Hi, we need a floor-standing six-axis robot arm for loading machine tools. The customers are machining firms that run their cells on three shifts and do their own repairs, so their fitters must be able to change any motor without taking the arm's links apart, and then set the zero again with hand tools. We plan on 500 arms a year. It should handle 25 kg, gripper included, with the load's centre up to 100 mm in front of the tool face and 50 mm off its axis, at a reach of 1.9 m. The base should turn through at least 300 degrees. I want at least 140 degrees/s from the three main axes, 270 from forearm roll and wrist bend, and 450 from the tool face. A part has to go back within 0.1 mm when approached from the same side.

Keep it under 300 kg, lifted at one point, because many customers only have a small crane. It will live in coolant mist and splashes: IP54 for the arm, IP67 for the wrist. When the power goes, every axis must stay where it is. Grippers need air and signals brought up to the elbow, and their hoses mustn't snag on machine doors from there on.

It bolts to our floor plate with four M16 anchors on a 335 mm square. Grippers follow ISO 9409-1-63-4-M6. Our cabinet has 220 V servo drives and two cables with size 16 B heavy-duty plugs, which nobody must be able to swap. You have our machine, sheet-metal, welding and paint shops, plus suppliers for forgings, extrusions, mouldings, castings, gears, rubber and heat treatment.

The designer's answer:

**What 25 kg at full stretch asks**

I set the links at 200 mm from axis 1 to the shoulder, 770 mm to the elbow, then 193 mm up and 895 mm along to the wrist centre. Straightened out, that is 200 + 770 + 916 = 1,886 mm. The tool face lies 100 mm further on.

The load's centre is then 1,886 mm from the shoulder axis too: 25 × 9.81 × 1.886 = 463 N m. I estimate the moving links at 107 kg with their centre 0.7 m out, another 735 N m. So axis 2 must hold about 1,200 N m. The elbow holds about 450 N m, of which the load is 25 × 9.81 × 1.116 = 274.

At the wrist the load sits 206 mm from the bend axis: 51 N m, on axis 5 or, with the wrist bent square, on axis 4. Axis 6 sees 25 × 9.81 × 0.05 = 12 N m.

**An open arm, without link or balancer**

A parallel link would let the elbow's drive sit at the shoulder. That drive weighs 17 kg, so moving it saves 17 × 9.81 × 0.77 = 128 N m, 9% of what axis 2 gives. For that the customer would get a second rod and more pivots to maintain in coolant mist. A balancer would relieve axis 2, but a 3 kW motor holds the load at rest without one, with 1,470 N m against 1,200. I leave both out.

**Six drives**

| Axis | Motor, total ratio | Rated, N m | Static need, N m | Speed, degrees/s |
|---|---|---|---|---|
| 1 | 2.5 kW, 121 | 772 | none | 160 |
| 2 | 3 kW, 121 | 1,470 | 1,200 | 160 |
| 3 | 1.5 kW, 121 | 493 | 450 | 169 |
| 4 | 750 W, 75 | 121 | 51 plus the forearm's own offset weight | 301 |
| 5 | 400 W, 79 | 60 | 57 (see the wrist below) plus the wrist's own weight | 342 |
| 6 | 400 W, 50 | 36 | 12 | 520 |

Axis 1 works against inertia, about 230 kg m² by estimate. Rated torque gives 772 / 230 = 3.4 rad/s², so it reaches full speed in 0.8 s.

Axes 1 to 3 use bought cycloidal reducers, whose own main bearings carry the next link. On axis 1 the static tilt is about 1,500 N m against a rating of 3,920. Axis 4 has a hollow strain-wave unit driven by a toothed belt. Every motor has a spring brake and a multi-turn encoder.

At the shoulder, 18 M10 screws pass the reducer's 3,600 N m peak by friction: 3,600 / (12 × 0.062 + 6 × 0.043) = 3.6 kN each. At about 45 kN of preload and a friction of 0.15, each can hold 6.7 kN.

**A slim wrist carried from one side**

A motor in line with axis 5 would be simple. But the wrist cap already stands 129 mm from the forearm's centre, and the motor would add 119 mm there, just where the arm enters a machine. So both wrist motors lie lengthwise in the forearm.

Each drives a hypoid pinion through a spur pair. The two hypoid wheels share axis 5 under one cap: one turns the wrist body, the other drives the tool spindle through a bevel pair. With the load's centre off to one side, that pair can add 12 × 20 / 30 = 8 N m to axis 5, which then holds 49 + 8 = 57 N m. At axis 5's peak of 170 N m its pinion carries 170 / 32 = 5.3 N m, and pushes along its shaft with 5.3 × 2π / 0.0069 = 4.8 kN. Roller thrust bearings rated for 14.4 kN take that.

The price is fitting work. Shims under the gear frame and under one wheel set the two meshes. The hypoid and bevel gears are cut to order, so customers should hold a spare set. Axis 6 also turns when axis 5 does, which the controller must correct.

**Leads that roll rather than twist**

A harness straight up axis 1 has at most 350 mm between the base's floor and the dome: 170 / 0.35 = 486 degrees a metre, and I allow 360. So it rolls in a loop of 149 mm radius between reducer and drum wall. The lower run is 73 mm above the shop floor and the upper 179 mm, which gives a bend of 53 mm radius. A kerb and a ledge cast in the base guide it.

At the shoulder and elbow the leads run in 28 mm conduits, clamped on both sides of each axis with a free bow between, so nothing slides. The wrist leads twist over about 570 mm: 190 / 0.57 = 333 degrees a metre.

Two air lines and a signal cable end at the elbow, beside two pads with M8 threads for a valve block. From there gripper hoses enter the forearm from behind, pass a 44 mm opening, and leave through a 50 mm grommet in the side cover. A sleeve that turns with the forearm keeps them off the reducer's input shaft, which turns at 2,500 rpm.

**Iron below the elbow, aluminium beyond**

Base, turret, gear housing and upper arm are ductile iron. In aluminium the same upper arm would bend about 2.4 times as far. Elbow, forearm and wrist body are A356, because each kilogram at the elbow costs axis 2 another 7.6 N m.

At 500 a year, sand casting suits these cored shapes. Weldments would need many plates and a jig for each link, and die-casting tools would see too few shots. Sand asks for draft, 2 to 4 mm of stock on most milled faces, and walls of about 10 mm in iron and 6 mm in aluminium. The two reducer seats of the upper arm are milled in one set-up, which keeps the axes parallel.

The two black covers are moulded PC-ABS with 3 mm walls. Some coolants crack it under stress, so samples must be soaked in the customers' own; if they fail, a PC-PBT blend takes its place. Sheet-metal pieces are laser-cut. Spur gears are hobbed and case-hardened.

**Stops**

Polyurethane buffers stand 2 degrees beyond both ends of axis 2 and the falling end of axis 3. Axis 1 has an iron lug at about 171.5 degrees, which protects the harness at jogging speed but would not absorb a loaded arm at full speed. The rising end of axis 3 and all of axes 4 to 6 rely on the controller alone. Axis 1 needs buffered stops for 0.5 × 230 × 2.79² = 895 J, which may use some of its 40 spare degrees, and the rising end of axis 3 needs a stop too. So does axis 4, where an overrun would tear the wrist leads; as it turns 380 degrees, that must be a trailing stop. The 25 mm buffers can't stop a loaded arm at full speed either: axis 2 brings at least 0.5 × (25 × 1.886² + 107 × 0.7²) × 2.79² = 550 J, or 58 kN over their 9.4 mm of give, so axes 2 and 3 need crushable stops with a longer stroke, which will cost them some range. The gaps beside the upper arm have no room for thicker buffers.

**Putting it together, and getting back in**

The turret goes onto the base with reducer 1 and is bolted from below. Then come the shoulder drive, upper arm, finished elbow, forearm and wrist. The forearm's bolts are reached through its side window. The gear frame slides in through the same window with both motors, and the harness follows.

For repairs, motor 1 lifts out under the dome and its gasket, and motor 2 comes out under its can. Motor 3 is uncovered. Motor 4 comes forward once the belt and the conduit bracket are off, and the wrist motors leave by the side window. A motor takes its brake with it, so the arm must be propped first. The manual must show how for motors 2 to 5, with the gripper off: by props, or slings from the crane that lifts the arm, that hold well over 1,200 N m at the shoulder and 450 at the elbow. A 6 mm pin zeroes axes 1 to 3, and a blade in 4 mm slots zeroes axes 4 to 6.

**Check against the brief**

- Payload of 25 kg at the stated offset: met on static torque by axes 2, 4 and 6. Axis 3 has only about 10% in hand and axis 5 less than 5%, and the link masses and efficiencies are estimates, so these two aren't shown yet. Both are to be tested under load, and get a stronger motor or a higher ratio if they fall short.
- Reach of 1.9 m: met as a nominal figure, 1,886 mm to the wrist centre and 1,986 mm to the tool face.
- Base turn of 300 degrees: met now, with 340; the buffered stops that axis 1 still needs must leave at least 300.
- Speeds: met by motor speed and ratio, as tabled. Lifting the full load at full stretch at 140 degrees/s would take 1,200 × 2.44 / 0.85 = 3.4 kW from axis 2's 3 kW motor, so that is to be tested; if its short overload can't cover the lift, axis 2 needs a stronger motor. The same goes for axis 5, which at 270 degrees/s would take 57 × 4.71 / 0.6 = 447 W from its 400 W motor. With axes 5 and 6 both at their own top speed in opposite senses, motor 6 would need 6,200 rpm against its 6,000, so the controller must hold them back by about 3.5%. At the brief's speeds it needs 5,200.
- 0.1 mm from the same side: to be tested. From alternating sides, axis 1's spur gears alone can give 0.15 / 69 / 36.75 × 2.0 m = 0.12 mm.
- Under 300 kg: to be weighed, 250 kg by estimate. One-point lift: met, a seat for an M12 eye bolt, which may carry 340 kg in a straight pull; the balance is to be tested.
- IP67 wrist: to be tested; its outer joints have O-rings and lip seals.
- IP54 arm: missed. Gear rooms and motors are sealed. Bare joints would let splashes in under the covers, and through the 3 mm gap under the turret. So dome, motor can, exit plate and the elbow's rear cover sit on 1.5 mm rubber gaskets, and a moulded lip seal, glued under the turret, runs on the base's milled rim. Motor 4's plate gets a bead of sealant once it has slid to tighten the belt. But the conduit mouths and the forearm's rear opening are open. They need sealing grommets, and how leads and hoses can twist in these has still to be worked out.
- Holding without power: a brake on every axis; holding torque to be tested.
- Motor changes without parting links: met by layout, to be tried on the first arm. Zeroing by hand: met.
- Air and signals at the elbow: met. Hoses that don't snag: missed, as they are covered only inside the forearm. They run outside from the elbow's fittings to its rear opening, and again from the side cover, about 0.3 m short of the wrist's bend axis, to the gripper. Both runs need a smooth sleeve clamped close to the arm, with slack worked out and tested for axes 4 to 6, which may cost axis 6 some turn.
- Floor plate and tool face: met, with four 18 mm holes on a 335 mm square, and four M6 threads on a 63 mm circle round a 40 mm bore. Plugs: met; the power socket has pins and the encoder socket has sleeves, so they can't be swapped.
- Three shifts: the harness loop's life is to be tested. It is the part I trust least. The life of the reducers, wrist gears, bearings and belt has still to be worked out for the customers' cycles.

The model that follows doesn't have the new stops, the sealing grommets or the hose sleeves yet. They must be in it before release; the motors of axes 2, 3 and 5 wait for their tests.

design.py (build123d, millimetres) builds the pieces and their assembly, and ends with product, the parts list, where each made piece names the folder of its shop programs. Part 1 of 6:

FILE: design.py
"""Six-axis handling arm: 25 kg payload, 1.9 m reach, hollow forearm, one-sided gear wrist."""

import math
from bisect import bisect
from functools import cache
from itertools import accumulate
from typing import NamedTuple

from build123d import *


# ======== How sizes are written ========
# A place across an axis is (x, y) for z, (x, z) for y and (y, z) for x. A third number rounds that corner.
# A turned profile is a list of (radius, height). A way such as "-y" is the side that a face looks to.

CUT, KEEP = Mode.SUBTRACT, Mode.INTERSECT
PITCH = {3: 0.5, 4: 0.7, 5: 0.8, 6: 1, 8: 1.25, 10: 1.5, 12: 1.75}  # ISO 261 coarse
CLEARANCE = {3: 3.4, 4: 4.5, 5: 5.5, 6: 6.6, 8: 9, 10: 11}  # ISO 273 medium
COUNTERBORE = {3: 6.5, 4: 8, 5: 10, 6: 11, 8: 15, 10: 18}
CAP_HEAD = {3: 5.5, 4: 7, 5: 8.5, 6: 10, 8: 13, 10: 16, 12: 18}  # ISO 4762
HEX_KEY = {3: 2.5, 4: 3, 5: 4, 6: 5, 8: 6, 10: 8, 12: 10}
FLAT_HEAD = 2.24  # ISO 10642: head over thread diameter
LEAD_IN = 0.5
PILOT_PLAY = 0.02  # the middle of H7, for the pilots of motors and reducers
DRAFT = 1.5
NIP = 0.1  # a bearing's ring stands this far out of its seat, so that its cover clamps it
GASKET, GASKET_GAP = 1.5, 1.25  # flat rubber, free and squeezed


class Holes(NamedTuple):
    way: str
    level: float
    at: list
    d: float
    depth: float
    kind: str = "drill"  # or "ream", "tap", "tap through"
    sunk: tuple = ()  # counterbore: diameter, depth
    cone: float = 0  # diameter of a 90 degree countersink
    fine: float = 0  # pitch of a fine thread

    @property
    def pitch(self):
        return self.fine or PITCH[self.d]


class Seat(NamedTuple):
    way: str
    level: float
    d: float
    depth: float
    raw: float  # the bore before it is machined; 0 in solid metal
    at: tuple = (0, 0)
    lead: float = LEAD_IN  # the chamfer at its mouth; a wide one holds an O-ring


class Gear(NamedTuple):
    module: float
    teeth: int
    start: float
    end: float


class Motor(NamedTuple):
    frame: float
    pcd: float
    screw: int
    pilot: float
    flange: float
    stator: float  # lengths behind the mounting face
    brake: float
    encoder: float
    cap: float  # diameter of the encoder cap
    shaft: float
    stickout: float
    key: tuple  # DIN 6885: width, height over the shaft
    end_screw: int
    round_brake: float = 0


class Cycloid(NamedTuple):
    flange: float
    pcd: float
    screw: int
    flange_t: float
    spigot: float
    spigot_l: float
    output: float
    proud: float  # output face over the flange's seat
    length: float  # back of the spur wheels behind that seat
    bolts: list
    bolt: int
    sun: float
    sunk: float = 0  # the case's screws stand in counterbores so deep


def polar(r, angle, at=(0, 0)):
    return (at[0] + r * math.cos(math.radians(angle)), at[1] + r * math.sin(math.radians(angle)))


def circle(pcd, count, start=0, at=(0, 0)):
    return [polar(pcd / 2, start + 360 * k / count, at) for k in range(count)]


def clusters(start, *rows):
    """Three groups of bolts between a reducer's cranks; a row is (radius, angles to each side)."""
    return [polar(r, start + 120 * k + s * a) for k in range(3) for r, angles in rows for a in angles for s in (-1, 1)]


def corners(a, b, at=(0, 0)):
    return [(at[0] + i * a, at[1] + j * b) for i, j in ((1, 1), (-1, 1), (-1, -1), (1, -1))]


def rectangle(a0, a1, b0, b1, r=0):
    return [(a0, b0, r), (a1, b0, r), (a1, b1, r), (a0, b1, r)]


def swung(points, angle, at=(0, 0)):
    """An outline turned about the origin and set down at that place."""
    return [(*polar(p[1], angle + 90, polar(p[0], angle, at)), *p[2:]) for p in points]


def tube(inside, outside, start, end, edge=0):
    """The profile of a ring with broken edges."""
    a, b = inside / 2, outside / 2
    if not edge:
        return rectangle(a, b, start, end)
    return [(a + edge, start), (b - edge, start), (b, start + edge), (b, end - edge), (b - edge, end), (a + edge, end), (a, end - edge), (a, start + edge)]


def both_sides(half):
    """An outline that is symmetric about its first axis."""
    return half + [(p[0], -p[1], *p[2:]) for p in half[::-1] if p[1]]


def clear(way, level, at, m, depth, sunk=0, flat=False):
    return Holes(way, level, at, CLEARANCE[m], depth, sunk=(COUNTERBORE[m], sunk) if sunk else (), cone=FLAT_HEAD * m if flat else 0)


def tapped(way, level, at, m, depth, through=False, fine=0):
    return Holes(way, level, at, m, depth, "tap through" if through else "tap", fine=fine)


def ports(way, level, at, depth):
    """Grease ports for DIN 906 M10x1 plugs."""
    return tapped(way, level, at, 10, depth, through=True, fine=1)


def zero_hole(way, level, at, depth):
    """One of two holes that take a 6 mm pin when their axis stands at zero."""
    return Holes(way, level, [at], 6, depth, "ream")


def spot(way, level, at=(0, 0)):
    return Vector({"x": (level, at[0], at[1]), "y": (at[0], level, at[1]), "z": (at[0], at[1], level)}[way[-1]])


def toward(way):
    return spot(way, -1 if way[0] == "-" else 1)


def seated(way, level, at=(0, 0), turn=0):
    """The place of a unit whose z looks that way; its x points turn degrees round from the first coordinate."""
    return Plane(spot(way, level, at), x_dir=spot(way, 0, polar(1, turn)), z_dir=toward(way)).location


# ======== Axes ========
SHOULDER_X, SHOULDER_Z = 200, 490
UPPER_ARM, ELBOW_OFFSET, FOREARM, FLANGE_X = 770, 193, 895, 100
LEAN, RISE, ROLL, BEND = 16, 20, 12, 75
AXIS_2, AXIS_4, AXIS_5 = (SHOULDER_X, SHOULDER_Z), (0, ELBOW_OFFSET), (FOREARM, 0)
WORLD = Location()
ARM = Pos(SHOULDER_X, 0, SHOULDER_Z) * Rot(0, -LEAN, 0)  # z along the upper arm
ELBOW = ARM * Pos(0, 0, UPPER_ARM) * Rot(0, LEAN - RISE, 0)  # on axis 3, x along the forearm
FORE = ELBOW * Pos(0, 0, ELBOW_OFFSET) * Rot(-ROLL, 0, 0)
WRIST = FORE * Pos(FOREARM, 0, 0) * Rot(0, BEND, 0)  # x along axis 6

# ======== Servo motors and reducers, bought
MOTOR_1 = Motor(130, 145, 8, 110, 12, 105, 35, 32, 80, 22, 35, (6, 2.5), 8, round_brake=110)
MOTOR_2 = Motor(130, 145, 8, 110, 12, 122, 36, 32, 76, 22, 35, (6, 2.5), 8)
MOTOR_3 = Motor(130, 145, 8, 110, 12, 76, 29, 32, 76, 22, 35, (6, 2.5), 8)
MOTOR_4 = Motor(80, 90, 6, 70, 8, 72, 30, 26, 66, 19, 35, (6, 2.5), 6)
MOTOR_5 = Motor(60, 70, 5, 50, 7, 66, 29, 24, 54, 14, 28, (5, 2), 6)  # axes 5 and 6
MOTOR_PILOT = {130: 6, 80: 3, 60: 3}  # its height, by frame
MOTOR_O_RING, MOTOR_SEAL_LEAD = (110, 2), 2.8  # motors 1 to 3 close a grease room; the ring is squeezed 19% in the pilot's chamfer
SHAFT_SHOULDER, INPUT_WEB = 4, 5.5
GEAR_END = 0.5  # a hub stands this far over its shaft, so that the end screw clamps it
REDUCER_2 = Cycloid(238, 220, 8, 18, 202, 58, 168, 34, 70, clusters(90, (62, (9, 27)), (43, (14,))), 10, 30)  # frame 160 N: 238 across, 104 long
REDUCER_3 = Cycloid(183, 168, 6, 21, 150, 32, 128, 34, 42, clusters(90, (42, (11.5, 34.5))), 8, 30, sunk=7)  # frame 60 N: 183 across
CASE_BOLTS = 16
DOWEL, DOWEL_DEPTH, OUTPUT_DOWEL = (8, 20), 10.1, (0, 53)  # one clocks each reducer's output
# A pin that clocks a piece about a pilot or a round dowel is a diamond pin: its lands stand square to the line between them, so it takes up the error in their distance.
DIAMOND_HEAD, DIAMOND_LAND, DIAMOND_FLANK = 10.5, 0.2, 30  # length; width of a land, in diameters; angle
DIAMOND_PLAY, DOWEL_PRESS = 0.02, 0.02  # off the head; p6 on the shank, which is always tight in H7
RATIO_1, RATIO_2, RATIO_3, RATIO_4 = 36.75, 121, 121, 50
BACKLASH, KEY_PLAY = 0.1, 0.3  # of the spur gears, in modules; over a key

# ======== Stops and zero references
BUFFER, BUFFER_STUD = (25, 25), (8, 12)  # diameter and length of a polyurethane buffer and of its stud
OVERRUN, BUFFER_GIVE = 2, 4  # degrees from the end of a range to its stop, and on until the buffer is fully squeezed
RANGE_1, RANGE_2, RANGE_3 = (-170, 170), (-85, 150), (-150, 80)  # from the upright pose
ZERO_SLOT, ZERO_EAR = 4, 9  # width of the slots that a blade lines up on axes 4 to 6; radius of the ears for the pins of axes 2 and 3

# ======== Base ========
FOOT_T, FOOT_RELIEF, BASE_PARTING = 22, 3, 15
FOOT_CORNER = [(185, 134, 12), (194.5, 146, 12), (194.5, 194.5, 27), (158, 194.5, 6), (158, 223, 17), (122, 223, 17), (122, 187, 10)]
ANCHORS = corners(167.5, 167.5)  # M16 anchors on a 335 square
EARS = corners(140, 206)
DRUM_R, DRUM_H, DRUM_WALL, DRUM_DRAFT = 179.5, 193, 11, 1.1
STOCK = 3  # left on cast faces that are machined
PLATE_X, PLATE_T = -292, 4
PLATE_BACK = PLATE_X + PLATE_T
BOX_X, BOX_Z, BOX_WALL = PLATE_BACK + GASKET_GAP, (9, 147), 8
BOX_PLAN = both_sides([(-110, 124), (-192, 124, 22), (-224, 160, 14), (BOX_X - 5, 160)])
BOX_ROOM = both_sides([(-150, 115), (-196, 115, 20), (-228, 149, 10), (BOX_X + 16, 149)])
BOX_WINDOW = rectangle(-147, 147, 23, 134, 6)
STOP_RIB = [(-172, 140), (-211, 140), (-210, 186, 3), (-205, DRUM_H + STOCK), (-172, DRUM_H + STOCK)]
STOP_W, ZERO_1 = 30, (-193, 0)
BASE_ZERO = zero_hole("+z", DRUM_H, ZERO_1, 12)
BASE_BORE = Seat("+z", DRUM_H, 336, 44, 330, lead=0)  # cleaned up where the shelf of motor 1 runs
FLOOR_Z, SEAT_1, SEAT_1_R = (40, 54), 56, 86
FLOOR_RIBS, FLOOR_RIB = (30, 90, 145, 215, 270, 330), rectangle(84, 165, -7, 7)
BASE_BOLTS = clusters(0, (62, (9, 27)))
ANCHOR_HOLES = Holes("-z", 0, ANCHORS, 18, FOOT_T)
EAR_HOLES = tapped("-z", 0, EARS, 10, FOOT_T, through=True)
DOWEL_HOLES = Holes("-z", 0, [(130, -170), (-130, 170)], 12, FOOT_T, "ream")  # 12 H7, 260 by 340 apart
BASE_BOLT_HOLES = clear("-z", FLOOR_Z[0], BASE_BOLTS, 10, SEAT_1 - FLOOR_Z[0], sunk=2)
SLEEVE_SEAT = Seat("+z", SEAT_1, 80, 4, 62)
BASE_DOWEL = Holes("+z", SEAT_1, [polar(62, 300)], DOWEL[0], DOWEL_DEPTH, "ream")
# Grease goes in at the top of reducer 1 and leaves under its pins, through the carrier and a duct under the floor, to a plug in the drum's far side
OUTLET, OUTLET_R, OUTLET_D, DUCT_Z, PINS_Z = Rot(0, 0, 60), 74, 8, 33, 85
OUTLET_DUCT = rectangle(60, 170, -10, 10, 8), DUCT_Z - 9
OUTLET_HOLE = Holes("+z", SEAT_1, [(OUTLET_R, 0)], OUTLET_D, SEAT_1 - DUCT_Z - 1, sunk=(13.2, 1.5))  # an O-ring lies in its mouth
DUCT_HOLE, OUTLET_PORT = Holes("+x", DRUM_R, [(0, DUCT_Z)], 9, DRUM_R - OUTLET_R + 6), ports("+x", DRUM_R, [(0, DUCT_Z)], 11)
ZERO_MARK, MARK_L = rectangle(-10, 1.5, -1.5, 1.5, 1.5), 8  # a slit in the back of the rib, and one in the lug over it
BASE_MARK = swung(ZERO_MARK, 0, (STOP_RIB[3][0] - 1, 0))
# Axis 1 rolls the harness in a loop between reducer 1 and the drum: out along the floor, up through a half circle, and back under the turret
LOOP_R, LOOP_Z = 149, (73, 179)  # its radius; the heights of its two runs
LOOP_START, LOOP_BEND, LOOP_END = 225, 364, 270  # degrees from the front; the bend rolls round half as far as the turret turns
KERB_R, KERB_T, KERB_TOP, KERB_ARC = 135, 7, 96, (195, 480)  # it keeps the lower run off the reducer's bolts
KERB = [(KERB_R - KERB_T - 5, FLOOR_Z[1] - 1), (KERB_R - KERB_T, FLOOR_Z[1], 3), (KERB_R - KERB_T + 0.7, KERB_TOP, 2.5), (KERB_R - 0.7, KERB_TOP, 2.5), (KERB_R, FLOOR_Z[1], 3), (KERB_R + 5, FLOOR_Z[1] - 1)]
LEDGE_R, LEDGE_Z, LEDGE_T, LEDGE_MIDDLE = 142, DRUM_H - BASE_BORE.depth, 7, 203  # it carries the upper run where the bend never comes, and has a ramp at each end
LEDGE = [(48, LEDGE_Z - LEDGE_T - 3), (70, LEDGE_Z - LEDGE_T), (DRUM_R, LEDGE_Z - LEDGE_T), (DRUM_R, LEDGE_Z + STOCK), (76, LEDGE_Z + STOCK), (48, LEDGE_Z - 4, 2)]
TRACK_Z, TRACK_ARC, TRACK_CUTTER = 98, (282, 482), 20  # the wall is milled where the bend glides on it
TRACK_RELIEF = [(169.5, FLOOR_Z[1], 8), (169.5, 96), (166, 110)]  # the cut runs out in it
INLET, HARNESS_PASS, PASS_Y = Rot(0, 0, LOOP_START), rectangle(KERB_R, 190, FLOOR_Z[1] + 3, 94, 5), (-124, -44)  # from the box through the drum, on the loop's tangent
BASE_DRAIN = Holes("-z", FLOOR_Z[0], [polar(LOOP_R - 5, 165)], CLEARANCE[10], FLOOR_Z[1] - FLOOR_Z[0])  # lower than the sill of the pass, so that the box stays dry

# ======== Connector plate ========
PLATE_OUTLINE = rectangle(-157.5, 157.5, *BOX_Z, 7)
PLATE_SCREWS = [(y, z) for y in (-150, 0, 150) for z in (16, 140)]
BOX_HOLES, PLATE_GASKET_HOLES = tapped("-x", BOX_X, PLATE_SCREWS, 5, 11), clear("+z", GASKET, PLATE_SCREWS, 5, GASKET)
SOCKETS = [(119, 80), (54, 80)]  # power, encoders
SOCKET_SCREWS, SOCKET_CUTOUT = (16, 51.5), (17.5, 43)  # heavy-duty size 16 B: screws 32 by 103, cut-out 35 by 86
LID_AT, LID_SCREWS, LID_HALF, LID_WINDOW = (0, 87), (15, 36), (22, 42), (18, 31)
USER_AT, USER_SCREWS, USER_D = (-57, 109), 13, 24
BLANK_AT, BLANK_D, BLANK_HOLE, BLANK_SCREWS = (-58, 51), 50, 28, 19.5
LID_OUTLINE, LID_OPENING = [(*p, 4) for p in corners(*LID_HALF)], [(*p, 2) for p in corners(LID_WINDOW[0], LID_WINDOW[1] - 1)]
LID_GASKET_HOLES, DISC_GASKET_HOLES = (clear("+z", GASKET, at, 4, GASKET) for at in (corners(*LID_SCREWS), circle(2 * BLANK_SCREWS, 2)))
AIR_AT, AIR_THREAD, AIR_D = [(-114, z) for z in (107, 73, 39)], 12, 6  # the third is a spare
EARTH_AT, EARTH_HALF, EARTH_SCREWS, EARTH_OFF = (-143, 80), (8, 37), 28, 8
LOCK_WASHER = (4.3, 8, 0.5)
EARTH_STUD = Holes("-x", PLATE_X, [(86.5, 48)], 4, PLATE_T)  # flush, between the sockets
LUG_T, LUG_L, LUG_TUBE = 1.6, 14, 4.2
EARTH_LEAD_D = 3  # 2.5 mm2, thin-walled
THIN = 2  # battery lid, blanking disc and side cover
BOARD_OUTLINE, BOARD_T, BOARD_OFF = rectangle(-21, 35, 29, 122, 2), 1.6, 25  # seen from behind the robot
BATTERY_PLUG, CELL_AT = (27, 98), (0, 113)
CELL_PEGS = Holes("+z", BOARD_T, [(6, 110.25), (-6, 63.75)], 2.64, BOARD_T)  # of the cell's holder
BOARD_POSTS = [(15, 35), (-29, 35), (-29, 79)]
PLATE_TAPS = dict(
    sockets=tapped("-x", PLATE_X, [p for at in SOCKETS for p in corners(*SOCKET_SCREWS, at)], 4, PLATE_T, through=True),
    lid=tapped("-x", PLATE_X, corners(*LID_SCREWS, LID_AT), 4, PLATE_T, through=True),
    user=tapped("-x", PLATE_X, corners(USER_SCREWS, USER_SCREWS, USER_AT), 3, PLATE_T, through=True),
    blank=tapped("-x", PLATE_X, circle(2 * BLANK_SCREWS, 2, 0, BLANK_AT), 4, PLATE_T, through=True),
    earth=tapped("-x", PLATE_X, circle(2 * EARTH_SCREWS, 2, 90, EARTH_AT), 4, PLATE_T, through=True))
AIR_HOLES = Holes("-x", PLATE_X, AIR_AT, AIR_THREAD + 0.5, PLATE_T)
SOCKET_LEVER = [(30, 12, 3), (42, 12, 3), (48, 38, 3), (46, 47, 3), (38, 56, 5), (22, 57, 4), (16, 51, 1), (20, 46, 1), (28, 50, 2), (34, 42, 3)]
SOCKET_BACK, SOCKET_FLANGE, USER_FLANGE = 14, 4, 3
POWER_PINS, ENCODER_CONTACTS = (4, 10, 6, 1.6), (6, 12, 4, 1.8)  # columns, rows, pitch, diameter: neither plug fits the other's socket

# ======== Axis 1 drive
MOTOR_1_BEARING = 150  # degrees from the front
GEARBOX = Rot(0, 0, MOTOR_1_BEARING)
CENTRE_GEAR, PINION_1 = Gear(1.5, 92, 134, 149), Gear(1.5, 28, 19, 35.5)
MOTOR_1_AT, MOTOR_1_Z = (CENTRE_GEAR.module * (CENTRE_GEAR.teeth + PINION_1.teeth) / 2, 0), 170
CASE_1_Z, CASE_1_R, CASE_1_SPIGOT = (100, 122), 125, 200
CASE_1_BOLTS = [polar(115, a) for a in range(45, 316, 30)]
CASE_1_DOWELS = [polar(115, a) for a in (90, 270)]
TURRET_Z, GEARBOX_R, GEARBOX_ROOF, GEARBOX_PARTING = 196, 129, 154, 163
CENTRE_GEAR_BOLTS, CENTRE_PILOT = circle(74, 6), 60
SLEEVE_1 = [(24, 52), (39.5, 52), (39.95, 52.5), (39.95, 58.4), (37.5, 58.4), (37.5, 59.8), (25, 59.8), (25, 167), (24, 168), (22.5, 168), (22, 167.5), (22, 54)]  # it closes the grease room; an O-ring in the step holds it down
CENTRE_GEAR_HOLES = clear("+z", CENTRE_GEAR.end, CENTRE_GEAR_BOLTS, 5, CENTRE_GEAR.end - CENTRE_GEAR.start, sunk=5.5)
HOLLOW_THREADS = tapped("-z", SEAT_1, BASE_BOLTS, 10, 24, through=True)
HOLLOW_INPUT_THREADS = tapped("+z", CENTRE_GEAR.start, CENTRE_GEAR_BOLTS, 5, 12, through=True)
GEARBOX_PILOT = Seat("-z", CASE_1_Z[1], CASE_1_SPIGOT + PILOT_PLAY, 5, 194)
SEAL_1_SEAT = Seat("-z", GEARBOX_ROOF, 65, 8, 54)
MOTOR_1_SEAT = Seat("+z", MOTOR_1_Z, MOTOR_1.pilot + PILOT_PLAY, 6.5, 56, MOTOR_1_AT, MOTOR_SEAL_LEAD)
MOTOR_1_SCREWS = circle(MOTOR_1.pcd, 4, -45, MOTOR_1_AT)
GEARBOX_HOLES = dict(
    bolts=clear("-z", CASE_1_Z[1], CASE_1_BOLTS, 10, TURRET_Z - CASE_1_Z[1]),
    dowels=Holes("+z", TURRET_Z, CASE_1_DOWELS, 8, DOWEL_DEPTH, "ream"),
    shelf=tapped("+z", MOTOR_1_Z, MOTOR_1_SCREWS[:2], 8, MOTOR_1_Z - GEARBOX_ROOF, through=True),
    roof=tapped("+z", MOTOR_1_Z, MOTOR_1_SCREWS[2:], 8, 10),  # blind, over the grease room
    ports=ports("+z", MOTOR_1_Z, [(-70, 20), (-4, -74)], MOTOR_1_Z - GEARBOX_ROOF))  # fill and vent; the outlet is in the base
MOTOR_1_WAY = rectangle(30, MOTOR_1_AT[0] + 66.5, -66.5, 66.5, 22)  # it lifts out through the deck
MOTOR_1_SHELF, MOTOR_1_GAP = rectangle(40, 155, -65, 65, 21), 70
PINION_1_BLANK = [(11.5, 4), (17.5, 4), (18, 4.5), (18, 19), (22.5, 19), (22.5, 35.5), (11.5, 35.5), (11, 35), (11, 4.5)]
CENTRE_GEAR_BLANK = [(30.5, 134), (70.5, 134), (70.5, 149), (30.5, 149), (30, 148.5), (30, 134.5)]

# ======== Turret ========
# height, rear, front, right, left, fullness
BOWL = [(TURRET_Z - STOCK, -180, 180, -180, 180, 2), (206, -181, 183, -181, 181, 2), (222, -185, 198, -184, 184, 2.05), (240, -188, 213, -186, 186, 2.05),
        (264, -184, 231, -181, 181, 2.15), (292, -172, 248, -171, 171, 2.25), (325, -150, 262, -157, 157, 2.3), (370, -95, 281, -142, 142, 2.6),
        (420, -25, 300, -126, 126, 3.1), (465, 30, 304, -115, 115, 3.4)]
TURRET_WALL, TURRET_FLOOR = 10, (199, 209)
TURRET_SEAL = [(171.5, TURRET_Z), (171.5, TURRET_Z - 1.2), (172, TURRET_Z - 1.2), (174, DRUM_H), (175.2, DRUM_H), (174, TURRET_Z - 1.2), (178.5, TURRET_Z - 1.2), (178.5, TURRET_Z)]  # its lip is drawn as it lies on the base's rim
HARNESS_SLOT = 148, 40, (LOOP_END - 28, LOOP_END + 3)  # in the floor, for the harness and its post: radius, width, arc
RING_R, RING_Y = 120, (-62, 39)
DECK_Z, DECK_TILT, DOME_FRONT = 314, 6.3, 76
DECK = Pos(0, 0, DECK_Z) * Rot(0, -DECK_TILT, 0)
BRACKET_BACK = [*(polar(r, DECK_TILT, (0, DECK_Z)) for r in (-260, 77.5)), (70, 391), (80, 432, 150), (90, 472), (-260, 472)]
RIGHT_SHOULDER = [(RING_Y[0], 500), (RING_Y[0], 385, 6), (-78, 381, 14), (-122, 323, 30), (-163, 299, 10), (-163, 256, 6), (-220, 244), (-220, 500)]
LEFT_SHOULDER = [(RING_Y[1], 500), (RING_Y[1], 405, 95), (150, 322, 120), (220, 262), (220, 500)]
ARM_SCOOP = [(0, -300), (225, -300), (224, -150), (205, -112), (150, -69), (121, -66), (0, -66)]  # about axis 2: room for the upper arm
ARM_STOPPED = Pos(SHOULDER_X, 0, SHOULDER_Z) * Rot(0, RANGE_2[1] + OVERRUN + BUFFER_GIVE, 0)
ARM_RELIEF_R, ARM_RELIEF_AT, ARM_RELIEF_Z = 30, (68, -125), (130, 260)  # a hollow in the scoop's edge, along the upper arm where it lies on its front buffer
EXIT_BOX = [(-151, 215, 5), (-13, 215, 7), (-20, 250, 30), (-43, 299, 7), (-151, 299, 5)]
EXIT_ROOM = [(-143, 232), (-134, 223), (-36, 223), (-30, 245), (-60, 290), (-134, 290), (-143, 281)]
EXIT_Y, EXIT_SCREWS = -194, [(-143, 291), (-51, 291), (-143, 223), (-24, 226)]
EXIT_CLAMP, EXIT_SLOPE, EXIT_MOUTH = (-56, 254), 30, 34
LIFT_X, LIFT_Z, LIFT_R, LIFT_STOCK = 78, (488, 553), (8.5, 16), 2  # a drop-shaped boss on the back of the ring
LIFT_SEAT = rectangle(LIFT_X - 36, LIFT_X + 23, LIFT_Z[1], LIFT_Z[1] + 16, 8)  # milled flat for the 30 mm collar of a DIN 580 M12 eye bolt
LIFT_HOLE = tapped("+z", LIFT_Z[1], [(LIFT_X, 0)], 12, 24)
SIDE_RIBS, SIDE_RIB_Y = [rectangle(x - 9, x + 9, 212, 290, 8) for x in (-40, 40)], 190
STOP_R_2, STOP_FACES_2 = 135, (95.5, 53.5)  # where the faces of the arm's two buffers lie about axis 2
STOP_LUGS_2 = [swung(rectangle(104, STOP_R_2 + 10, *sorted((0, s * 34)), 3), face - end + s * OVERRUN, AXIS_2) for face, end, s in zip(STOP_FACES_2, RANGE_2, (1, -1))]
STOP_LUG_Y = (-98, -40)
ZERO_2 = polar(STOP_R_2 + 2, sum(STOP_FACES_2) / 2)
ZERO_EAR_2 = swung([(RING_R - 6, -ZERO_EAR - 3), *((STOP_R_2 + 3 + ZERO_EAR, s * (ZERO_EAR + 1), ZERO_EAR - 2) for s in (-1, 1)), (RING_R - 6, ZERO_EAR + 3)], sum(STOP_FACES_2) / 2, AXIS_2)
ZERO_LUG_1 = [(-175, 199), (-202, 199), (-202, 212, 4), (-184, 226), (-175, 226)]  # over the base's rib
TURRET_MARK = swung(ZERO_MARK, 0, (ZERO_LUG_1[1][0] + 0.5, 0))
TURRET_STOP = [(178, 216), (196, 222), (211, 212, 5), (211, 166, 4), (186, 166, 3), (186, 199), (178, 199)]
MOTOR_2_Y, MOTOR_2_WALL, MOTOR_POCKET = 26, 10, 86
REDUCER_2_SEAT = Seat("-y", RING_Y[0], REDUCER_2.spigot + PILOT_PLAY, REDUCER_2.spigot_l + 1, REDUCER_2.spigot - 8, AXIS_2)
MOTOR_2_SEAT = Seat("+y", MOTOR_2_Y, MOTOR_2.pilot + PILOT_PLAY, MOTOR_2_Y - MOTOR_2_WALL, 102, AXIS_2, MOTOR_SEAL_LEAD)
CAN_SCREWS, CAN_Y = circle(206, 4, 45), RING_Y[1] - 1
TURRET_HOLES = dict(
    foot=tapped("-z", TURRET_Z, [polar(115, a + MOTOR_1_BEARING) for a in range(45, 316, 30)], 10, 22, through=True),
    dowels=Holes("-z", TURRET_Z, [polar(115, a + MOTOR_1_BEARING) for a in (90, 270)], 8, DOWEL_DEPTH, "ream"),
    reducer=tapped("-y", RING_Y[0], circle(REDUCER_2.pcd, CASE_BOLTS, 0, AXIS_2), 8, 20),
    exit=tapped("-y", EXIT_Y + GASKET_GAP, EXIT_SCREWS, 5, 10),
    motor=tapped("+y", MOTOR_2_Y, circle(MOTOR_2.pcd, 4, 45, AXIS_2), 8, 10),
    zero_1=zero_hole("-z", ZERO_LUG_1[0][1], ZERO_1, 24), zero_2=zero_hole("-y", RING_Y[0], (SHOULDER_X + ZERO_2[0], SHOULDER_Z + ZERO_2[1]), -RING_Y[0] + 2),
    ports=ports("+y", MOTOR_2_Y, corners(33, 72, AXIS_2), MOTOR_2_Y - MOTOR_2_WALL),  # fill and drain, under the can
    ribs=tapped("+y", SIDE_RIB_Y, corners(40, 30, (0, 251)), 6, 9),
    can=tapped("+y", CAN_Y, [(x + SHOULDER_X, z + SHOULDER_Z) for x, z in CAN_SCREWS], 5, 10),
    tooling=Holes("+y", CAN_Y, [polar(REDUCER_2.pcd / 2, a, AXIS_2) for a in (-22.5, 67.5, 112.5, 202.5)], 6.8, 79))  # tooling holes under the can, in line with the reducer's

# ======== Black covers ========
COVER_WALL = 3
COVER_FILLET, POCKET_FILLET = COVER_WALL / 2, 1  # where two walls meet; round the pockets of the can's screws
DOME_CROWN = [(167.5, 296), (151, 333), (122, 363), (92, 379), (50, 388), (0, 390)]  # radius, height above the floor
DOME_PLAN = [(DOME_FRONT, -118), (0, -127), (-62, -117), (-120, -85), (-167, -22), (-196, 50), (-150, 118), (-60, 136), (10, 130), (DOME_FRONT, 112)]
DOME_TOP = [(DOME_FRONT - 2, -62), (0, -68), (-50, -64), (-95, -46), (-135, -8), (-165, 40), (-130, 88), (-55, 98), (10, 92), (DOME_FRONT - 2, 78)]
DOME_H, DOME_POCKET = 80, 14
DOME_SCREWS = [(63, -109), (-52, -108), (-153, -25), (-45, 125), (55, 106)]
DECK_OPENING = [(66, -92, 12), (-45, -97, 60), (-150, -8, 25), (-150, 62, 50), (-100, 112, 20), (66, 92, 12)]
DECK_HOLES = tapped("+z", 0, DOME_SCREWS, 4, TURRET_WALL, through=True)
CAN_R, CAN_L, CAN_EDGE, CAN_FLANGE = 88, 192, 24, (114, 4)
CAN_BULGE = (36, 107, 150)  # half width, depth below the axis, length
CAN_SKIRT, CAN_POCKET = 14, (97, 6)  # height of the step round its foot; where the screws' pockets begin, and their half width

# ======== Upper arm ========
HUB_R, SIDE_R = (99, 81), 3600  # at the shoulder and the elbow; the hollow of the sides
ARM_INNER, ARM_PARTING, ARM_EDGE, ARM_WALL = -102, -110, -166, 10
CROWN = [(-110, 102, 1), (0, 102, 6), (100, 92, 16), (250, 78, 20), (450, 71, 20), (600, 74, 19), (680, 79, 16), (770, 84, 6), (860, 84, 1)]  # along, half width, rise
HUB_Y = -92
OUTPUT_Y = RING_Y[0] - REDUCER_2.proud
RECESS = [(78, -127), (66, -122)]  # radius and floor, at the shoulder and the elbow
ARM_HOLLOW, ARM_WINDOWS = (88, 694), [rectangle(-24, 24, -173, -130, 8), rectangle(-33, 33, -170, -125, 6)]  # at the shoulder and the elbow
ARM_OVALS, OVAL = (255, 520), (22, 40)  # openings in the inner face
ARM_RIBS, RIB_T, RIB_WINDOW = (170, 390, 610), 10, rectangle(-36, 36, -168, -126, 16)
ARM_PADS, PAD_HALF, PAD_Y, PAD_SCREW = (244, 540), (29, 9), -189, 18
BRACKET_PADS, BRACKET_HALF, BRACKET_Y, BRACKET_SCREW = (90, UPPER_ARM - 88), (37, 10), -185, 27.5
LID_SCREWS_3 = circle(114, 3, 30)
STOP_R_3, STOP_FACE_3, STOP_BACK_3 = 108, 273, 238  # the buffer and the back of its block, about axis 3
STOP_TOP, BUFFER_Y, STOP_STOCK = -73, -86, 2
STOPS = [(0, STOP_R_2, STOP_FACES_2[0], 1), (0, STOP_R_2, STOP_FACES_2[1], -1), (UPPER_ARM, STOP_R_3, STOP_FACE_3, 1)]  # hub, radius, angle of the face, the way it looks
STOP_SEATS = [swung([(r + u, -s * (BUFFER[1] - STOP_STOCK)) for u in (-12, 13)], angle, (0, z)) for z, r, angle, s in STOPS]  # as cast
STOP_BLOCKS = [STOP_SEATS[0] + STOP_SEATS[1][::-1], STOP_SEATS[2] + [polar(STOP_R_3 + u, STOP_BACK_3, (0, UPPER_ARM)) for u in (13, -10)]]
STOP_CUTS = [swung(rectangle(r - 22, r + 22, *sorted((-s * BUFFER[1], -s * (BUFFER[1] - 6)))), angle, (0, z)) for z, r, angle, s in STOPS]
BUFFER_SEATS = [Pos(0, BUFFER_Y, z) * Rot(0, -angle, 0) * seated("+z" if s > 0 else "-z", -s * BUFFER[1], (r, 0)) for z, r, angle, s in STOPS]
BUFFER_HOLE = tapped("+z", 0, [(0, 0)], BUFFER_STUD[0], BUFFER_STUD[1] + 2)
ZERO_3 = polar(112, 298)
ARM_SEATS = [Seat("+y", HUB_Y, c.output + PILOT_PLAY, HUB_Y - OUTPUT_Y, 0, (0, z)) for c, z in ((REDUCER_2, 0), (REDUCER_3, UPPER_ARM))]
ARM_HOLES = dict(
    shoulder=clear("-y", RECESS[0][1], REDUCER_2.bolts, 10, OUTPUT_Y - RECESS[0][1], sunk=10),
    elbow=clear("-y", RECESS[1][1], [(x, z + UPPER_ARM) for x, z in REDUCER_3.bolts], 8, OUTPUT_Y - RECESS[1][1], sunk=9),
    lid=tapped("-y", RECESS[1][1], [(x, z + UPPER_ARM) for x, z in LID_SCREWS_3], 4, 9),
    brackets=tapped("-y", BRACKET_Y, [(s * BRACKET_SCREW, z) for z in BRACKET_PADS for s in (-1, 1)], 6, 10),
    earth=tapped("+y", -169, [(0, ARM_OVALS[0] + 20)], 4, 8),  # on a boss that is left bare of paint, behind the lower opening
    pads=tapped("-y", PAD_Y, [(s * PAD_SCREW, z) for z in ARM_PADS for s in (-1, 1)], 5, 16, through=True),
    pad_middle=tapped("-y", PAD_Y, [(0, z) for z in ARM_PADS], 8, 16, through=True),
    dowels=Holes("+y", OUTPUT_Y, [(OUTPUT_DOWEL[0], OUTPUT_DOWEL[1] + z) for z in (0, UPPER_ARM)], DOWEL[0], DOWEL_DEPTH, "ream"),
    zero_2=zero_hole("+y", STOP_TOP, ZERO_2, 10), zero_3=zero_hole("+y", ARM_INNER, (ZERO_3[0], ZERO_3[1] + UPPER_ARM), 10))
HUB_LID = [(0, 0), (62, 0), (62.5, 0.5), (62.5, 3.5), (62, 4), (35, 4), (34, 8, 2), (0, 8)]
HUB_LID_HOLES = clear("+z", 4, LID_SCREWS_3, 4, 4, flat=True)

# ======== Conduits and their brackets ========
CONDUIT, SADDLE_SCREW, SADDLE_W, SADDLE_T = 28, 22, 12, 2  # the conduit's bore is 23
CLAMP = (CONDUIT, CONDUIT - 0.8)  # inside a saddle, which squeezes
BAND = (12, 0.8)  # width, thickness
SHEET, TAPPED_SHEET = 3, 4  # both are bent to an inner radius of one thickness
# Both brackets aim their conduit out of the hub, so that its loop lies beside the axis and hardly changes its length as the axis turns.
SHOULDER_WEB, CLAMP_Y, CLAMP_LEAN, CLAMP_TILT = 61, -140, 30, -10
CLAMP_PLATE = Pos(0, CLAMP_Y, SHOULDER_WEB) * Rot(-CLAMP_LEAN, 0, 0)  # on the inner corner of the bend
SHOULDER_CLAMPS = [polar(r, CLAMP_TILT - 90, (0, -20)) for r in (10, 38)]
BAND_SLOTS = [swung(rectangle(*sorted((s * CONDUIT / 2, s * (CONDUIT / 2 + 4))), -7, 7, 0.5), CLAMP_TILT, at) for at in SHOULDER_CLAMPS for s in (-1, 1)]
SHOULDER_HALF, SHOULDER_TOP, SHOULDER_GAP = 36, 100, (18, -10)
SHOULDER_PLATE = [(SHOULDER_HALF, -20), (24, -38), (18, -76, 5), (-SHOULDER_HALF, -76, 5)]
HUB_LIP, HUB_LIP_Y, HUB_LEAN = UPPER_ARM - 61, -169, 20
HUB_TAB = Pos(0, HUB_LIP_Y, HUB_LIP) * Rot(HUB_LEAN, 0, 0)  # it hooks back into the arm's window and carries a saddle
HUB_FOOT, HUB_WINGS = ([(end, half, 5), (neck, half, 5), (neck, CONDUIT / 2, 2)] for end, neck, half in ((UPPER_ARM - 98, UPPER_ARM - 79, 37), (-27, -8, SADDLE_SCREW + 7)))  # along the arm, across it
HUB_TAPS = tapped("+y", TAPPED_SHEET, circle(2 * SADDLE_SCREW, 2, 0, (0, -18)), 4, TAPPED_SHEET, through=True)
BRACKET_LEG_X, ELBOW_SHEET, ELBOW_BEND = 108, 6, 10
ELBOW_BRACKET = [(80, -6), (0, -6, 5), (0, 40, 3), (-58, 40, 5), (-58, 103, 5), (40, 103, 5), (40, 36, 3), (80, 36)]
ELBOW_BRACKET_X, ELBOW_CONDUIT_Z, ELBOW_CLAMPS = 341, 71, (-46, 4)
# The loop of axis 1 is clamped in line with its runs: on a lug in the connector box, and on a post that reaches down through the turret's floor
HARNESS, HARNESS_SCREW, LINER, HARNESS_OFF = (38, 28), 27, 3.5, 5  # the leads of motors 1 and 2 lie outside the round bundle, and set the clamps so far off its middle
POWER_D, ENCODER_D, USER_LEAD_D = (9, 9, 7, 5.5, 5.5, 5.5), 4, 5
# The four wrist leads lie side by side in a lined clamp on each side of axis 4, and twist over the 570 mm between
LEADS, LEAD_SCREW, LEAD_ROW = (24, 10), 19, (-7.5, -2.5, 2.5, 7.5)
ELBOW_CLAMP, CASE_CLAMP_X = (150, 129), 680  # its face and height in the elbow; its place along the forearm
CLAMP_LEDGE = [(ELBOW_CLAMP[0], 104), (176, 104), (176, 110), (ELBOW_CLAMP[0] + 8, 110, 4), (ELBOW_CLAMP[0] + 8, 136), (ELBOW_CLAMP[0], 136)]
BOX_CLAMP_Y, BOX_CLAMP_Z, BOX_CLAMP_LUG = -130, 73, [(KERB_R, -112), (KERB_R, -140, 3), (104, -140)]
POST_Y, POST_FOOT, POST_HALF, POST_TOP, TONGUE_HALF, TONGUE_END = -88, -50, 22, 226, 10, 150
POST_CLAMP_Y, POST_CLAMP_Z = HARNESS[1] / 2 - LOOP_R, LOOP_Z[1] + HARNESS_OFF
POST_SCREWS, POST_TAPER = [(s * 16, -62) for s in (-1, 1)], [(190, POST_HALF), (206, TONGUE_HALF)]
BOX_CLAMP_HOLES = tapped("+x", KERB_R, [(BOX_CLAMP_Y, BOX_CLAMP_Z + s * HARNESS_SCREW) for s in (-1, 1)], 4, 9)
EARTH_PAD_X = -188
EARTH_PAD, BASE_EARTH = rectangle(38, 72, 78, 118, 6), tapped("-x", EARTH_PAD_X, [(62, 88), (62, 108)], 4, 9)  # left bare of paint
POST_HOLES = tapped("+z", MOTOR_1_Z, swung(POST_SCREWS, -MOTOR_1_BEARING), 5, 8)
POST_TAPS = tapped("-y", POST_CLAMP_Y, [(0, POST_CLAMP_Z + s * HARNESS_SCREW) for s in (-1, 1)], 4, TAPPED_SHEET, through=True)
EXIT_PLATE_TAPS = tapped("+z", TAPPED_SHEET, circle(2 * SADDLE_SCREW, 2, 90 + EXIT_SLOPE, EXIT_CLAMP), 4, TAPPED_SHEET, through=True)
ELBOW_TAPS = tapped("+x", ELBOW_BRACKET_X, [p for y in ELBOW_CLAMPS for p in circle(2 * SADDLE_SCREW, 2, 90, (y, ELBOW_CONDUIT_Z))], 4, ELBOW_SHEET, through=True)

# ======== Elbow ========
DRUM_3_R, DRUM_3_Y = 92.5, (-65, 62)
REDUCER_3_Y, MOTOR_3_Y, MOTOR_3_WALL, MOTOR_3_TURN = OUTPUT_Y + REDUCER_3.proud, -2, -16, 20
NOSE_X, DISH_X, ELBOW_WALL = 288, 130, 6
BARREL = [(101, 100, 2), (104.5, 110, 8), (103, 165, 300), (95, 232, 300), (87.5, NOSE_X + STOCK)]  # radius, along
DISH = [(93, DISH_X - STOCK), (93.5, 113), (98, 100), (100, 96), (101, 30)]
WEB = [(-25, 80), (52, 98, 45), (78, 140, 60), (112, 172, 40), (112, 200), (284, 200), (284, 122, 20), (279, 88, 14), (234, 76, 50), (192, 26, 90), (183, -20, 80), (183, -72, 14), (80, -92, 150), (2, -88)]
WEB_ROOM = [(20, 70), (68, 90, 40), (106, 140), (140, 160), (246, 160), (246, 111), (174, 111), (174, -64, 8), (20, -79)]
BLEND_R, BLEND_ROWS = 70, [(54, 109), (80, 107), (104, 105), (130, 104), (165, 102.8), (200, 99.3), (240, 93.8), (277, 89.3)]  # from the web's sides into the barrel: along, the barrel's radius
CHIN, NECK = [(0, 50), (109.5, 50), (103, 118), (0, 118)], [(61, 60), (61, 97), (92, 134, 60), (113, 225), (290, 225), (290, 60)]  # the barrel's rim sweeps back into the web
WEB_Y, BAY_X, BAY_Y, BAY_TOP = (-70, 62), 180, 51, 104
TOP_PADS, TOP_PAD_HALF, TOP_PAD_Z = (148, 217), (12, 54), 306
DRUM_RIB = [polar(88, 96), (*polar(108, 143), 5), (*polar(108, 162), 4), (*polar(98, 168), 4), (*polar(98, 184), 40), (*polar(97, 197), 3), polar(86, 202), polar(70, 150)]
DRUM_RIB_Y = (-42, -20)
STOP_LUG_3 = swung(rectangle(STOP_R_3 - 13, STOP_R_3 + 13, 0, 50, 3), STOP_FACE_3 + RANGE_3[1] + OVERRUN)  # catches the falling forearm
ZERO_EAR_3 = rectangle(ZERO_3[0] - ZERO_EAR - 2, ZERO_3[0] + ZERO_EAR + 2, ZERO_3[1] - ZERO_EAR - 1, -80, ZERO_EAR)

ZERO_4, ZERO_4_FLOORS = rectangle(-12, 12, -ZERO_SLOT / 2, ZERO_SLOT / 2, ZERO_SLOT / 2), (86, 74)  # on top of the elbow's nose and of the forearm's root
USER_PAD, USER_PAD_Y = rectangle(130, 210, 182, 238, 10), 108
ELBOW_AIR, ELBOW_USER = [(146, 222), (146, 198)], (184, 208)
ENTRY_AT, ENTRY_D = (128, 60), 32
BELT_PITCH, BELT_TEETH, BELT_W, BELT_X, PULLEY_TEETH = 5, 103, 12, 165, (60, 40)
BELT_CENTRES = 131.54
MOTOR_4_AT, MOTOR_PLATE_T = (0, ELBOW_OFFSET - BELT_CENTRES), 10
MOTOR_PLATE, MOTOR_PLATE_SCREWS = rectangle(-48, 48, -70, 102, 8), [(y, z) for y in (-38, 38) for z in (8, -58)]
WAVE_FLANGE, WAVE_BODY, WAVE_OUTPUT, WAVE_BORE, WAVE_INPUT = (175, 14), (140, 40), 118, 50, (74, 48)  # diameter, length; size 40
WAVE_BOLTS, WAVE_OUTPUT_BOLTS, WAVE_INPUT_BOLTS = circle(158, 12, 15), circle(88, 12, 15), circle(63, 6)
WAVE_DOWEL, WHEEL_ROOM_3 = (44, 0), 63
REAR_PCD, REAR_TURN = 168, 40
ELBOW_SEATS = dict(
    flange=Seat("-y", WEB_Y[0], REDUCER_3.flange + 4, REDUCER_3_Y - WEB_Y[0], REDUCER_3.spigot - 8, lead=0),
    reducer=Seat("-y", REDUCER_3_Y, REDUCER_3.spigot + PILOT_PLAY, REDUCER_3.spigot_l + 1, REDUCER_3.spigot - 8),
    motor=Seat("+y", MOTOR_3_Y, MOTOR_3.pilot + PILOT_PLAY, MOTOR_3_Y - MOTOR_3_WALL, 102, lead=MOTOR_SEAL_LEAD),
    nose=Seat("+x", NOSE_X, WAVE_BODY[0] + PILOT_PLAY, WAVE_BODY[1] + 2, 132, AXIS_4),
    rear=Seat("-x", DISH_X - STOCK, 183.2, STOCK + GASKET_GAP, 152, AXIS_4, 0))  # the seat of the rear cover and its gasket, cut in line with the nose
ELBOW_BRACKET_SCREWS, ELBOW_BOSS = [(120, 22), (172, 22)], 12
ELBOW_HOLES = dict(
    reducer=tapped("-y", REDUCER_3_Y, circle(REDUCER_3.pcd, CASE_BOLTS), 6, 16),
    motor=tapped("+y", MOTOR_3_Y, circle(MOTOR_3.pcd, 4, 45 + MOTOR_3_TURN), 8, 15),
    zero=zero_hole("-y", WEB_Y[0], ZERO_3, 2 - WEB_Y[0]),
    nose=tapped("+x", NOSE_X, [(y, z + ELBOW_OFFSET) for y, z in WAVE_BOLTS], 6, 18),
    plate=tapped("+x", BAY_X, MOTOR_PLATE_SCREWS, 6, 14, through=True),
    pads=tapped("+z", TOP_PAD_Z, [(x, y) for x in TOP_PADS for y in (-44, -28, 28, 44)], 8, 10),
    air=tapped("+y", USER_PAD_Y, ELBOW_AIR, AIR_THREAD, 28, through=True, fine=1),
    user=Holes("+y", USER_PAD_Y, [ELBOW_USER], USER_D, 28),
    user_screws=tapped("+y", USER_PAD_Y, corners(USER_SCREWS, USER_SCREWS, ELBOW_USER), 3, 6),
    bracket=tapped("+y", WEB_Y[1], ELBOW_BRACKET_SCREWS, 6, ELBOW_BOSS, through=True),
    clamp=tapped("-x", ELBOW_CLAMP[0], circle(2 * LEAD_SCREW, 2, 0, (0, ELBOW_CLAMP[1])), 4, 8, through=True),
    rear=tapped("-x", DISH_X + GASKET_GAP, circle(REAR_PCD, 6, REAR_TURN, AXIS_4), 4, 10 - GASKET_GAP, through=True))
PLUGS_3 = [Pos(0, -22, 0) * Rot(0, a, 0) for a in (185, 225)]
PLUG_3 = ports("+z", DRUM_3_R, [(0, 0)], 33)
REAR_COVER_HOLES = clear("+z", 7.5, circle(REAR_PCD, 6), 4, 7.5, sunk=4.2)
GUIDE_BUSH = [(25.1, -26.5), (32, -26.5), (32, -5), (33.4, -1), (33.4, -0.1), (32.95, -0.1), (32.95, 6), (34.2, 6), (34.2, 7.5), (30.5, 7.5), (30, 7), (30, -8), (22, -16.5, 6), (22, -20.5), (22.5, -21), (24.6, -21), (24.6, -26)]
GUIDE_SLOT = rectangle(-12, 12, -14, -3, 5.5)  # it passes the wrist leads but no finger; the bush snaps into the rear cover, and its lip covers the end of the cable sleeve
SLOT_TURN = -90
BELT_BACK, BELT_LAND, BELT_TOOTH = 1.17, 0.57, [(0.58, 1.94), (1.07, 1.6), (1.44, 0.97), (1.7, 0)]  # HTD 5M
GROOVE_W, GROOVE_DEPTH, PULLEY_FACE, PULLEY_FLANGE = 3.2, 2.2, 14, 8
PULLEY_R = [n * BELT_PITCH / (2 * math.pi) for n in PULLEY_TEETH]
PULLEY_END = NOSE_X - WAVE_INPUT[1] - BELT_X
WAVE_PULLEY = [(25.5, -7), (PULLEY_R[0] - BELT_LAND, -7), (PULLEY_R[0] - BELT_LAND, 7), (27, 7), (27, PULLEY_END - PULLEY_FLANGE), (40, PULLEY_END - PULLEY_FLANGE), (40, PULLEY_END + 3), (37.5, PULLEY_END + 3),
               (37.01, PULLEY_END + 2.5), (37.01, PULLEY_END), (25, PULLEY_END), (25, -6.5)]
WAVE_PULLEY_HOLES = [clear("+z", PULLEY_END, WAVE_INPUT_BOLTS, 4, PULLEY_FLANGE), Holes("-z", -7, WAVE_INPUT_BOLTS, 8, PULLEY_FACE)]
BELT_SLANT = math.asin((PULLEY_R[0] - PULLEY_R[1]) / BELT_CENTRES)
WAVE_OUTPUT_THREADS = tapped("+z", 30, WAVE_OUTPUT_BOLTS, 6, 14, through=True)
WAVE_INPUT_THREADS = tapped("-z", -WAVE_INPUT[1], WAVE_INPUT_BOLTS, 4, 7.6, through=True)
MOTOR_PLATE_SLOT = 4  # travel for belt tension
MOTOR_PLATE_SEAT = Seat("+x", BAY_X + MOTOR_PLATE_T, MOTOR_4.pilot, MOTOR_PLATE_T, MOTOR_4.pilot - 2, MOTOR_4_AT)
MOTOR_PLATE_HOLES = tapped("+x", BAY_X + MOTOR_PLATE_T, circle(MOTOR_4.pcd, 4, 45, MOTOR_4_AT), 6, MOTOR_PLATE_T, through=True)
SLEEVE_4, SLEEVE_4_X = (45, 48), (152, 331)
SLEEVE_COLLAR = [(24.5, 0), (34.5, 0), (34.93, 0.5), (34.93, 2.9), (30.5, 2.9), (30.5, 16.5), (30, 17), (22, 17, 3), (22, 13.5), (24.03, 13.5), (24.03, 0.5)]  # a round lip covers the sleeve's other end
REAR_COVER = [(33, 0), (91, 0), (91.5, 0.5), (91.5, 7), (91, 7.5), (68, 7.5), (62, 4), (42, 4), (38.5, 6), (33.5, 6), (33, 5.5)]  # toward the rear

# ======== Forearm ========
# along, right, left, half height, fullness
FORE_ROWS = [(312, -76, 76, 76, 2), (345, -76, 76, 75, 2), (400, -90, 77, 76, 2.5), (480, -103, 77, 77, 3), (560, -110, 70, 76.5, 3.4), (640, -114.5, 52, 75, 3.8),
             (735, -116, 20, 72.5, 4), (800, -116, -5, 68, 4), (850, -111, -22, 66, 3.6), (890, -104, -36, 64, 3)]
FORE_WALL, ROOT_X, ROOT_WALL = 6, 315, 332
OUTPUT_4_X = NOSE_X + 30
WRIST_R, WRIST_Y = 77, (-108, -48)
SLOPE, SLOPE_X = 17, 826  # the far side runs down to the wrist drum
DRUM_FACE_X = SLOPE_X - 1.5
SIDE = Pos(SLOPE_X, WRIST_Y[1], 0) * Rot(0, 0, -SLOPE)  # x along that side, y out of it
# The window runs far enough back for a straight driver to reach each bolt of the root.
SIDE_WINDOW = both_sides([(-9, 54, 5), (-20, 54, 3), (-25, 60.5, 3), (-58, 60.5, 10), (-70, 62.5, 6), (-300, 62.5, 50), (-340, 54, 20), (-384, 24, 10)])
SIDE_COVER = both_sides([(-2, 66, 8), (-110, 72.5, 200), (-270, 72.5, 200), (-346, 65, 30), (-398, 30, 14)])
SIDE_OPENING = both_sides([(-10, 53, 5), (-21, 53, 3), (-26, 59, 3), (-58, 59, 10), (-70, 61, 6), (-300, 61, 50), (-339, 53, 20), (-383, 23, 10)])  # in the gasket
SIDE_SCREWS = [(x, s * z) for x, z in ((-16, 60), (-125, 67.3), (-230, 67.3), (-334, 61), (-390.5, 20)) for s in (-1, 1)]
HOSE_AT, HOSE_D = (-250, 0), 50  # the user's hoses leave here, through a grommet's skin
RAIL_X, RAIL_Y, RAIL_Z, ROOM_END = (760, 795), -78, 48.5, 815
FRAME_SCREWS, FRAME_DOWELS = [(x, z) for x in (767, 789) for z in (-54, 54)], [(778, z) for z in (-54, 54)]
RAIL_SEATS = [rectangle(RAIL_X[0] - 5, RAIL_X[1] + 3, *sorted((s * 42, s * 60)), 5) for s in (-1, 1)]
FRAME_CHANNEL, CHANNEL_X = rectangle(-108.5, -50, -RAIL_Z, RAIL_Z, 20.5), (618, 803)  # 2 mm all round the gear frame and the gear case
HEAD_CHANNEL = both_sides([(-70, 63), (-91, 63, 8), (-99.7, 51, 12), (-108.5, 36.6, 20)])
SEAL_FACES, PINION_WAY = [(rectangle(802, 814, -z, z, 6), floor) for z, floor in ((44, -107), (52.5, -104))], 27  # where the gear frame shuts the wrist's grease room
ROOT_SEATS = [Seat("-x", ROOT_X, WAVE_OUTPUT + PILOT_PLAY, OUTPUT_4_X - ROOT_X, 56), Seat("-x", OUTPUT_4_X, 70, 3, 56), Seat("-x", OUTPUT_4_X + 3, 62, 15, 56)]
DRUM_SEATS = [Seat("-y", WRIST_Y[0], 130, 44 + NIP, 122, AXIS_5), Seat("-y", -64 + NIP, 100, 9 - NIP, 78, AXIS_5), Seat("-y", -55, 90, 6, 78, AXIS_5), Seat("-y", -49, 84, 1, 78, AXIS_5, 0)]
CAP_SCREWS, CLAMP_RING_SCREWS = circle(141, 3, 65), circle(115, 12, 15)
FORE_HOLES = dict(
    root=clear("-x", OUTPUT_4_X, WAVE_OUTPUT_BOLTS, 6, ROOT_WALL - OUTPUT_4_X),
    clock=Holes("-x", OUTPUT_4_X, [WAVE_DOWEL], DOWEL[0], DOWEL_DEPTH, "ream"),
    cap=tapped("-y", WRIST_Y[0], [(x + FOREARM, z) for x, z in CAP_SCREWS], 4, 10),
    ring=tapped("-y", DRUM_SEATS[1].level, [(x + FOREARM, z) for x, z in CLAMP_RING_SCREWS], 5, 10),
    frame=tapped("+y", RAIL_Y, FRAME_SCREWS, 6, 15),
    dowels=Holes("+y", RAIL_Y, FRAME_DOWELS, 5.98, DOWEL_DEPTH, "ream"))  # press-fit reamer
SIDE_HOLES, SIDE_GASKET_HOLES = tapped("+y", 0, SIDE_SCREWS, 4, 8), clear("+z", GASKET, SIDE_SCREWS, 4, GASKET)
SIDE_POCKET, SIDE_POCKET_Y, POCKET_PAD = rectangle(722, 798, -20, 12, 5), -112, rectangle(714, 830, -26, 18)  # the pad keeps the wall behind it
SCOOP, SCOOP_Z = [(738, -125), (738, -112), (782, -100, 8), (790, -100, 3), (790, -125)], 52  # cast into both outer corners, over the rails
ROOT_RECESS, ROOT_RECESS_TOP, ROOT_RECESS_DEPTH = rectangle(351, 389, -95, -54, 4), -43, 2
ZERO_5, ZERO_DEPTH = rectangle(60, 82, -ZERO_SLOT / 2, ZERO_SLOT / 2, ZERO_SLOT / 2), 2  # like slots in the drum and the wrist body face each other
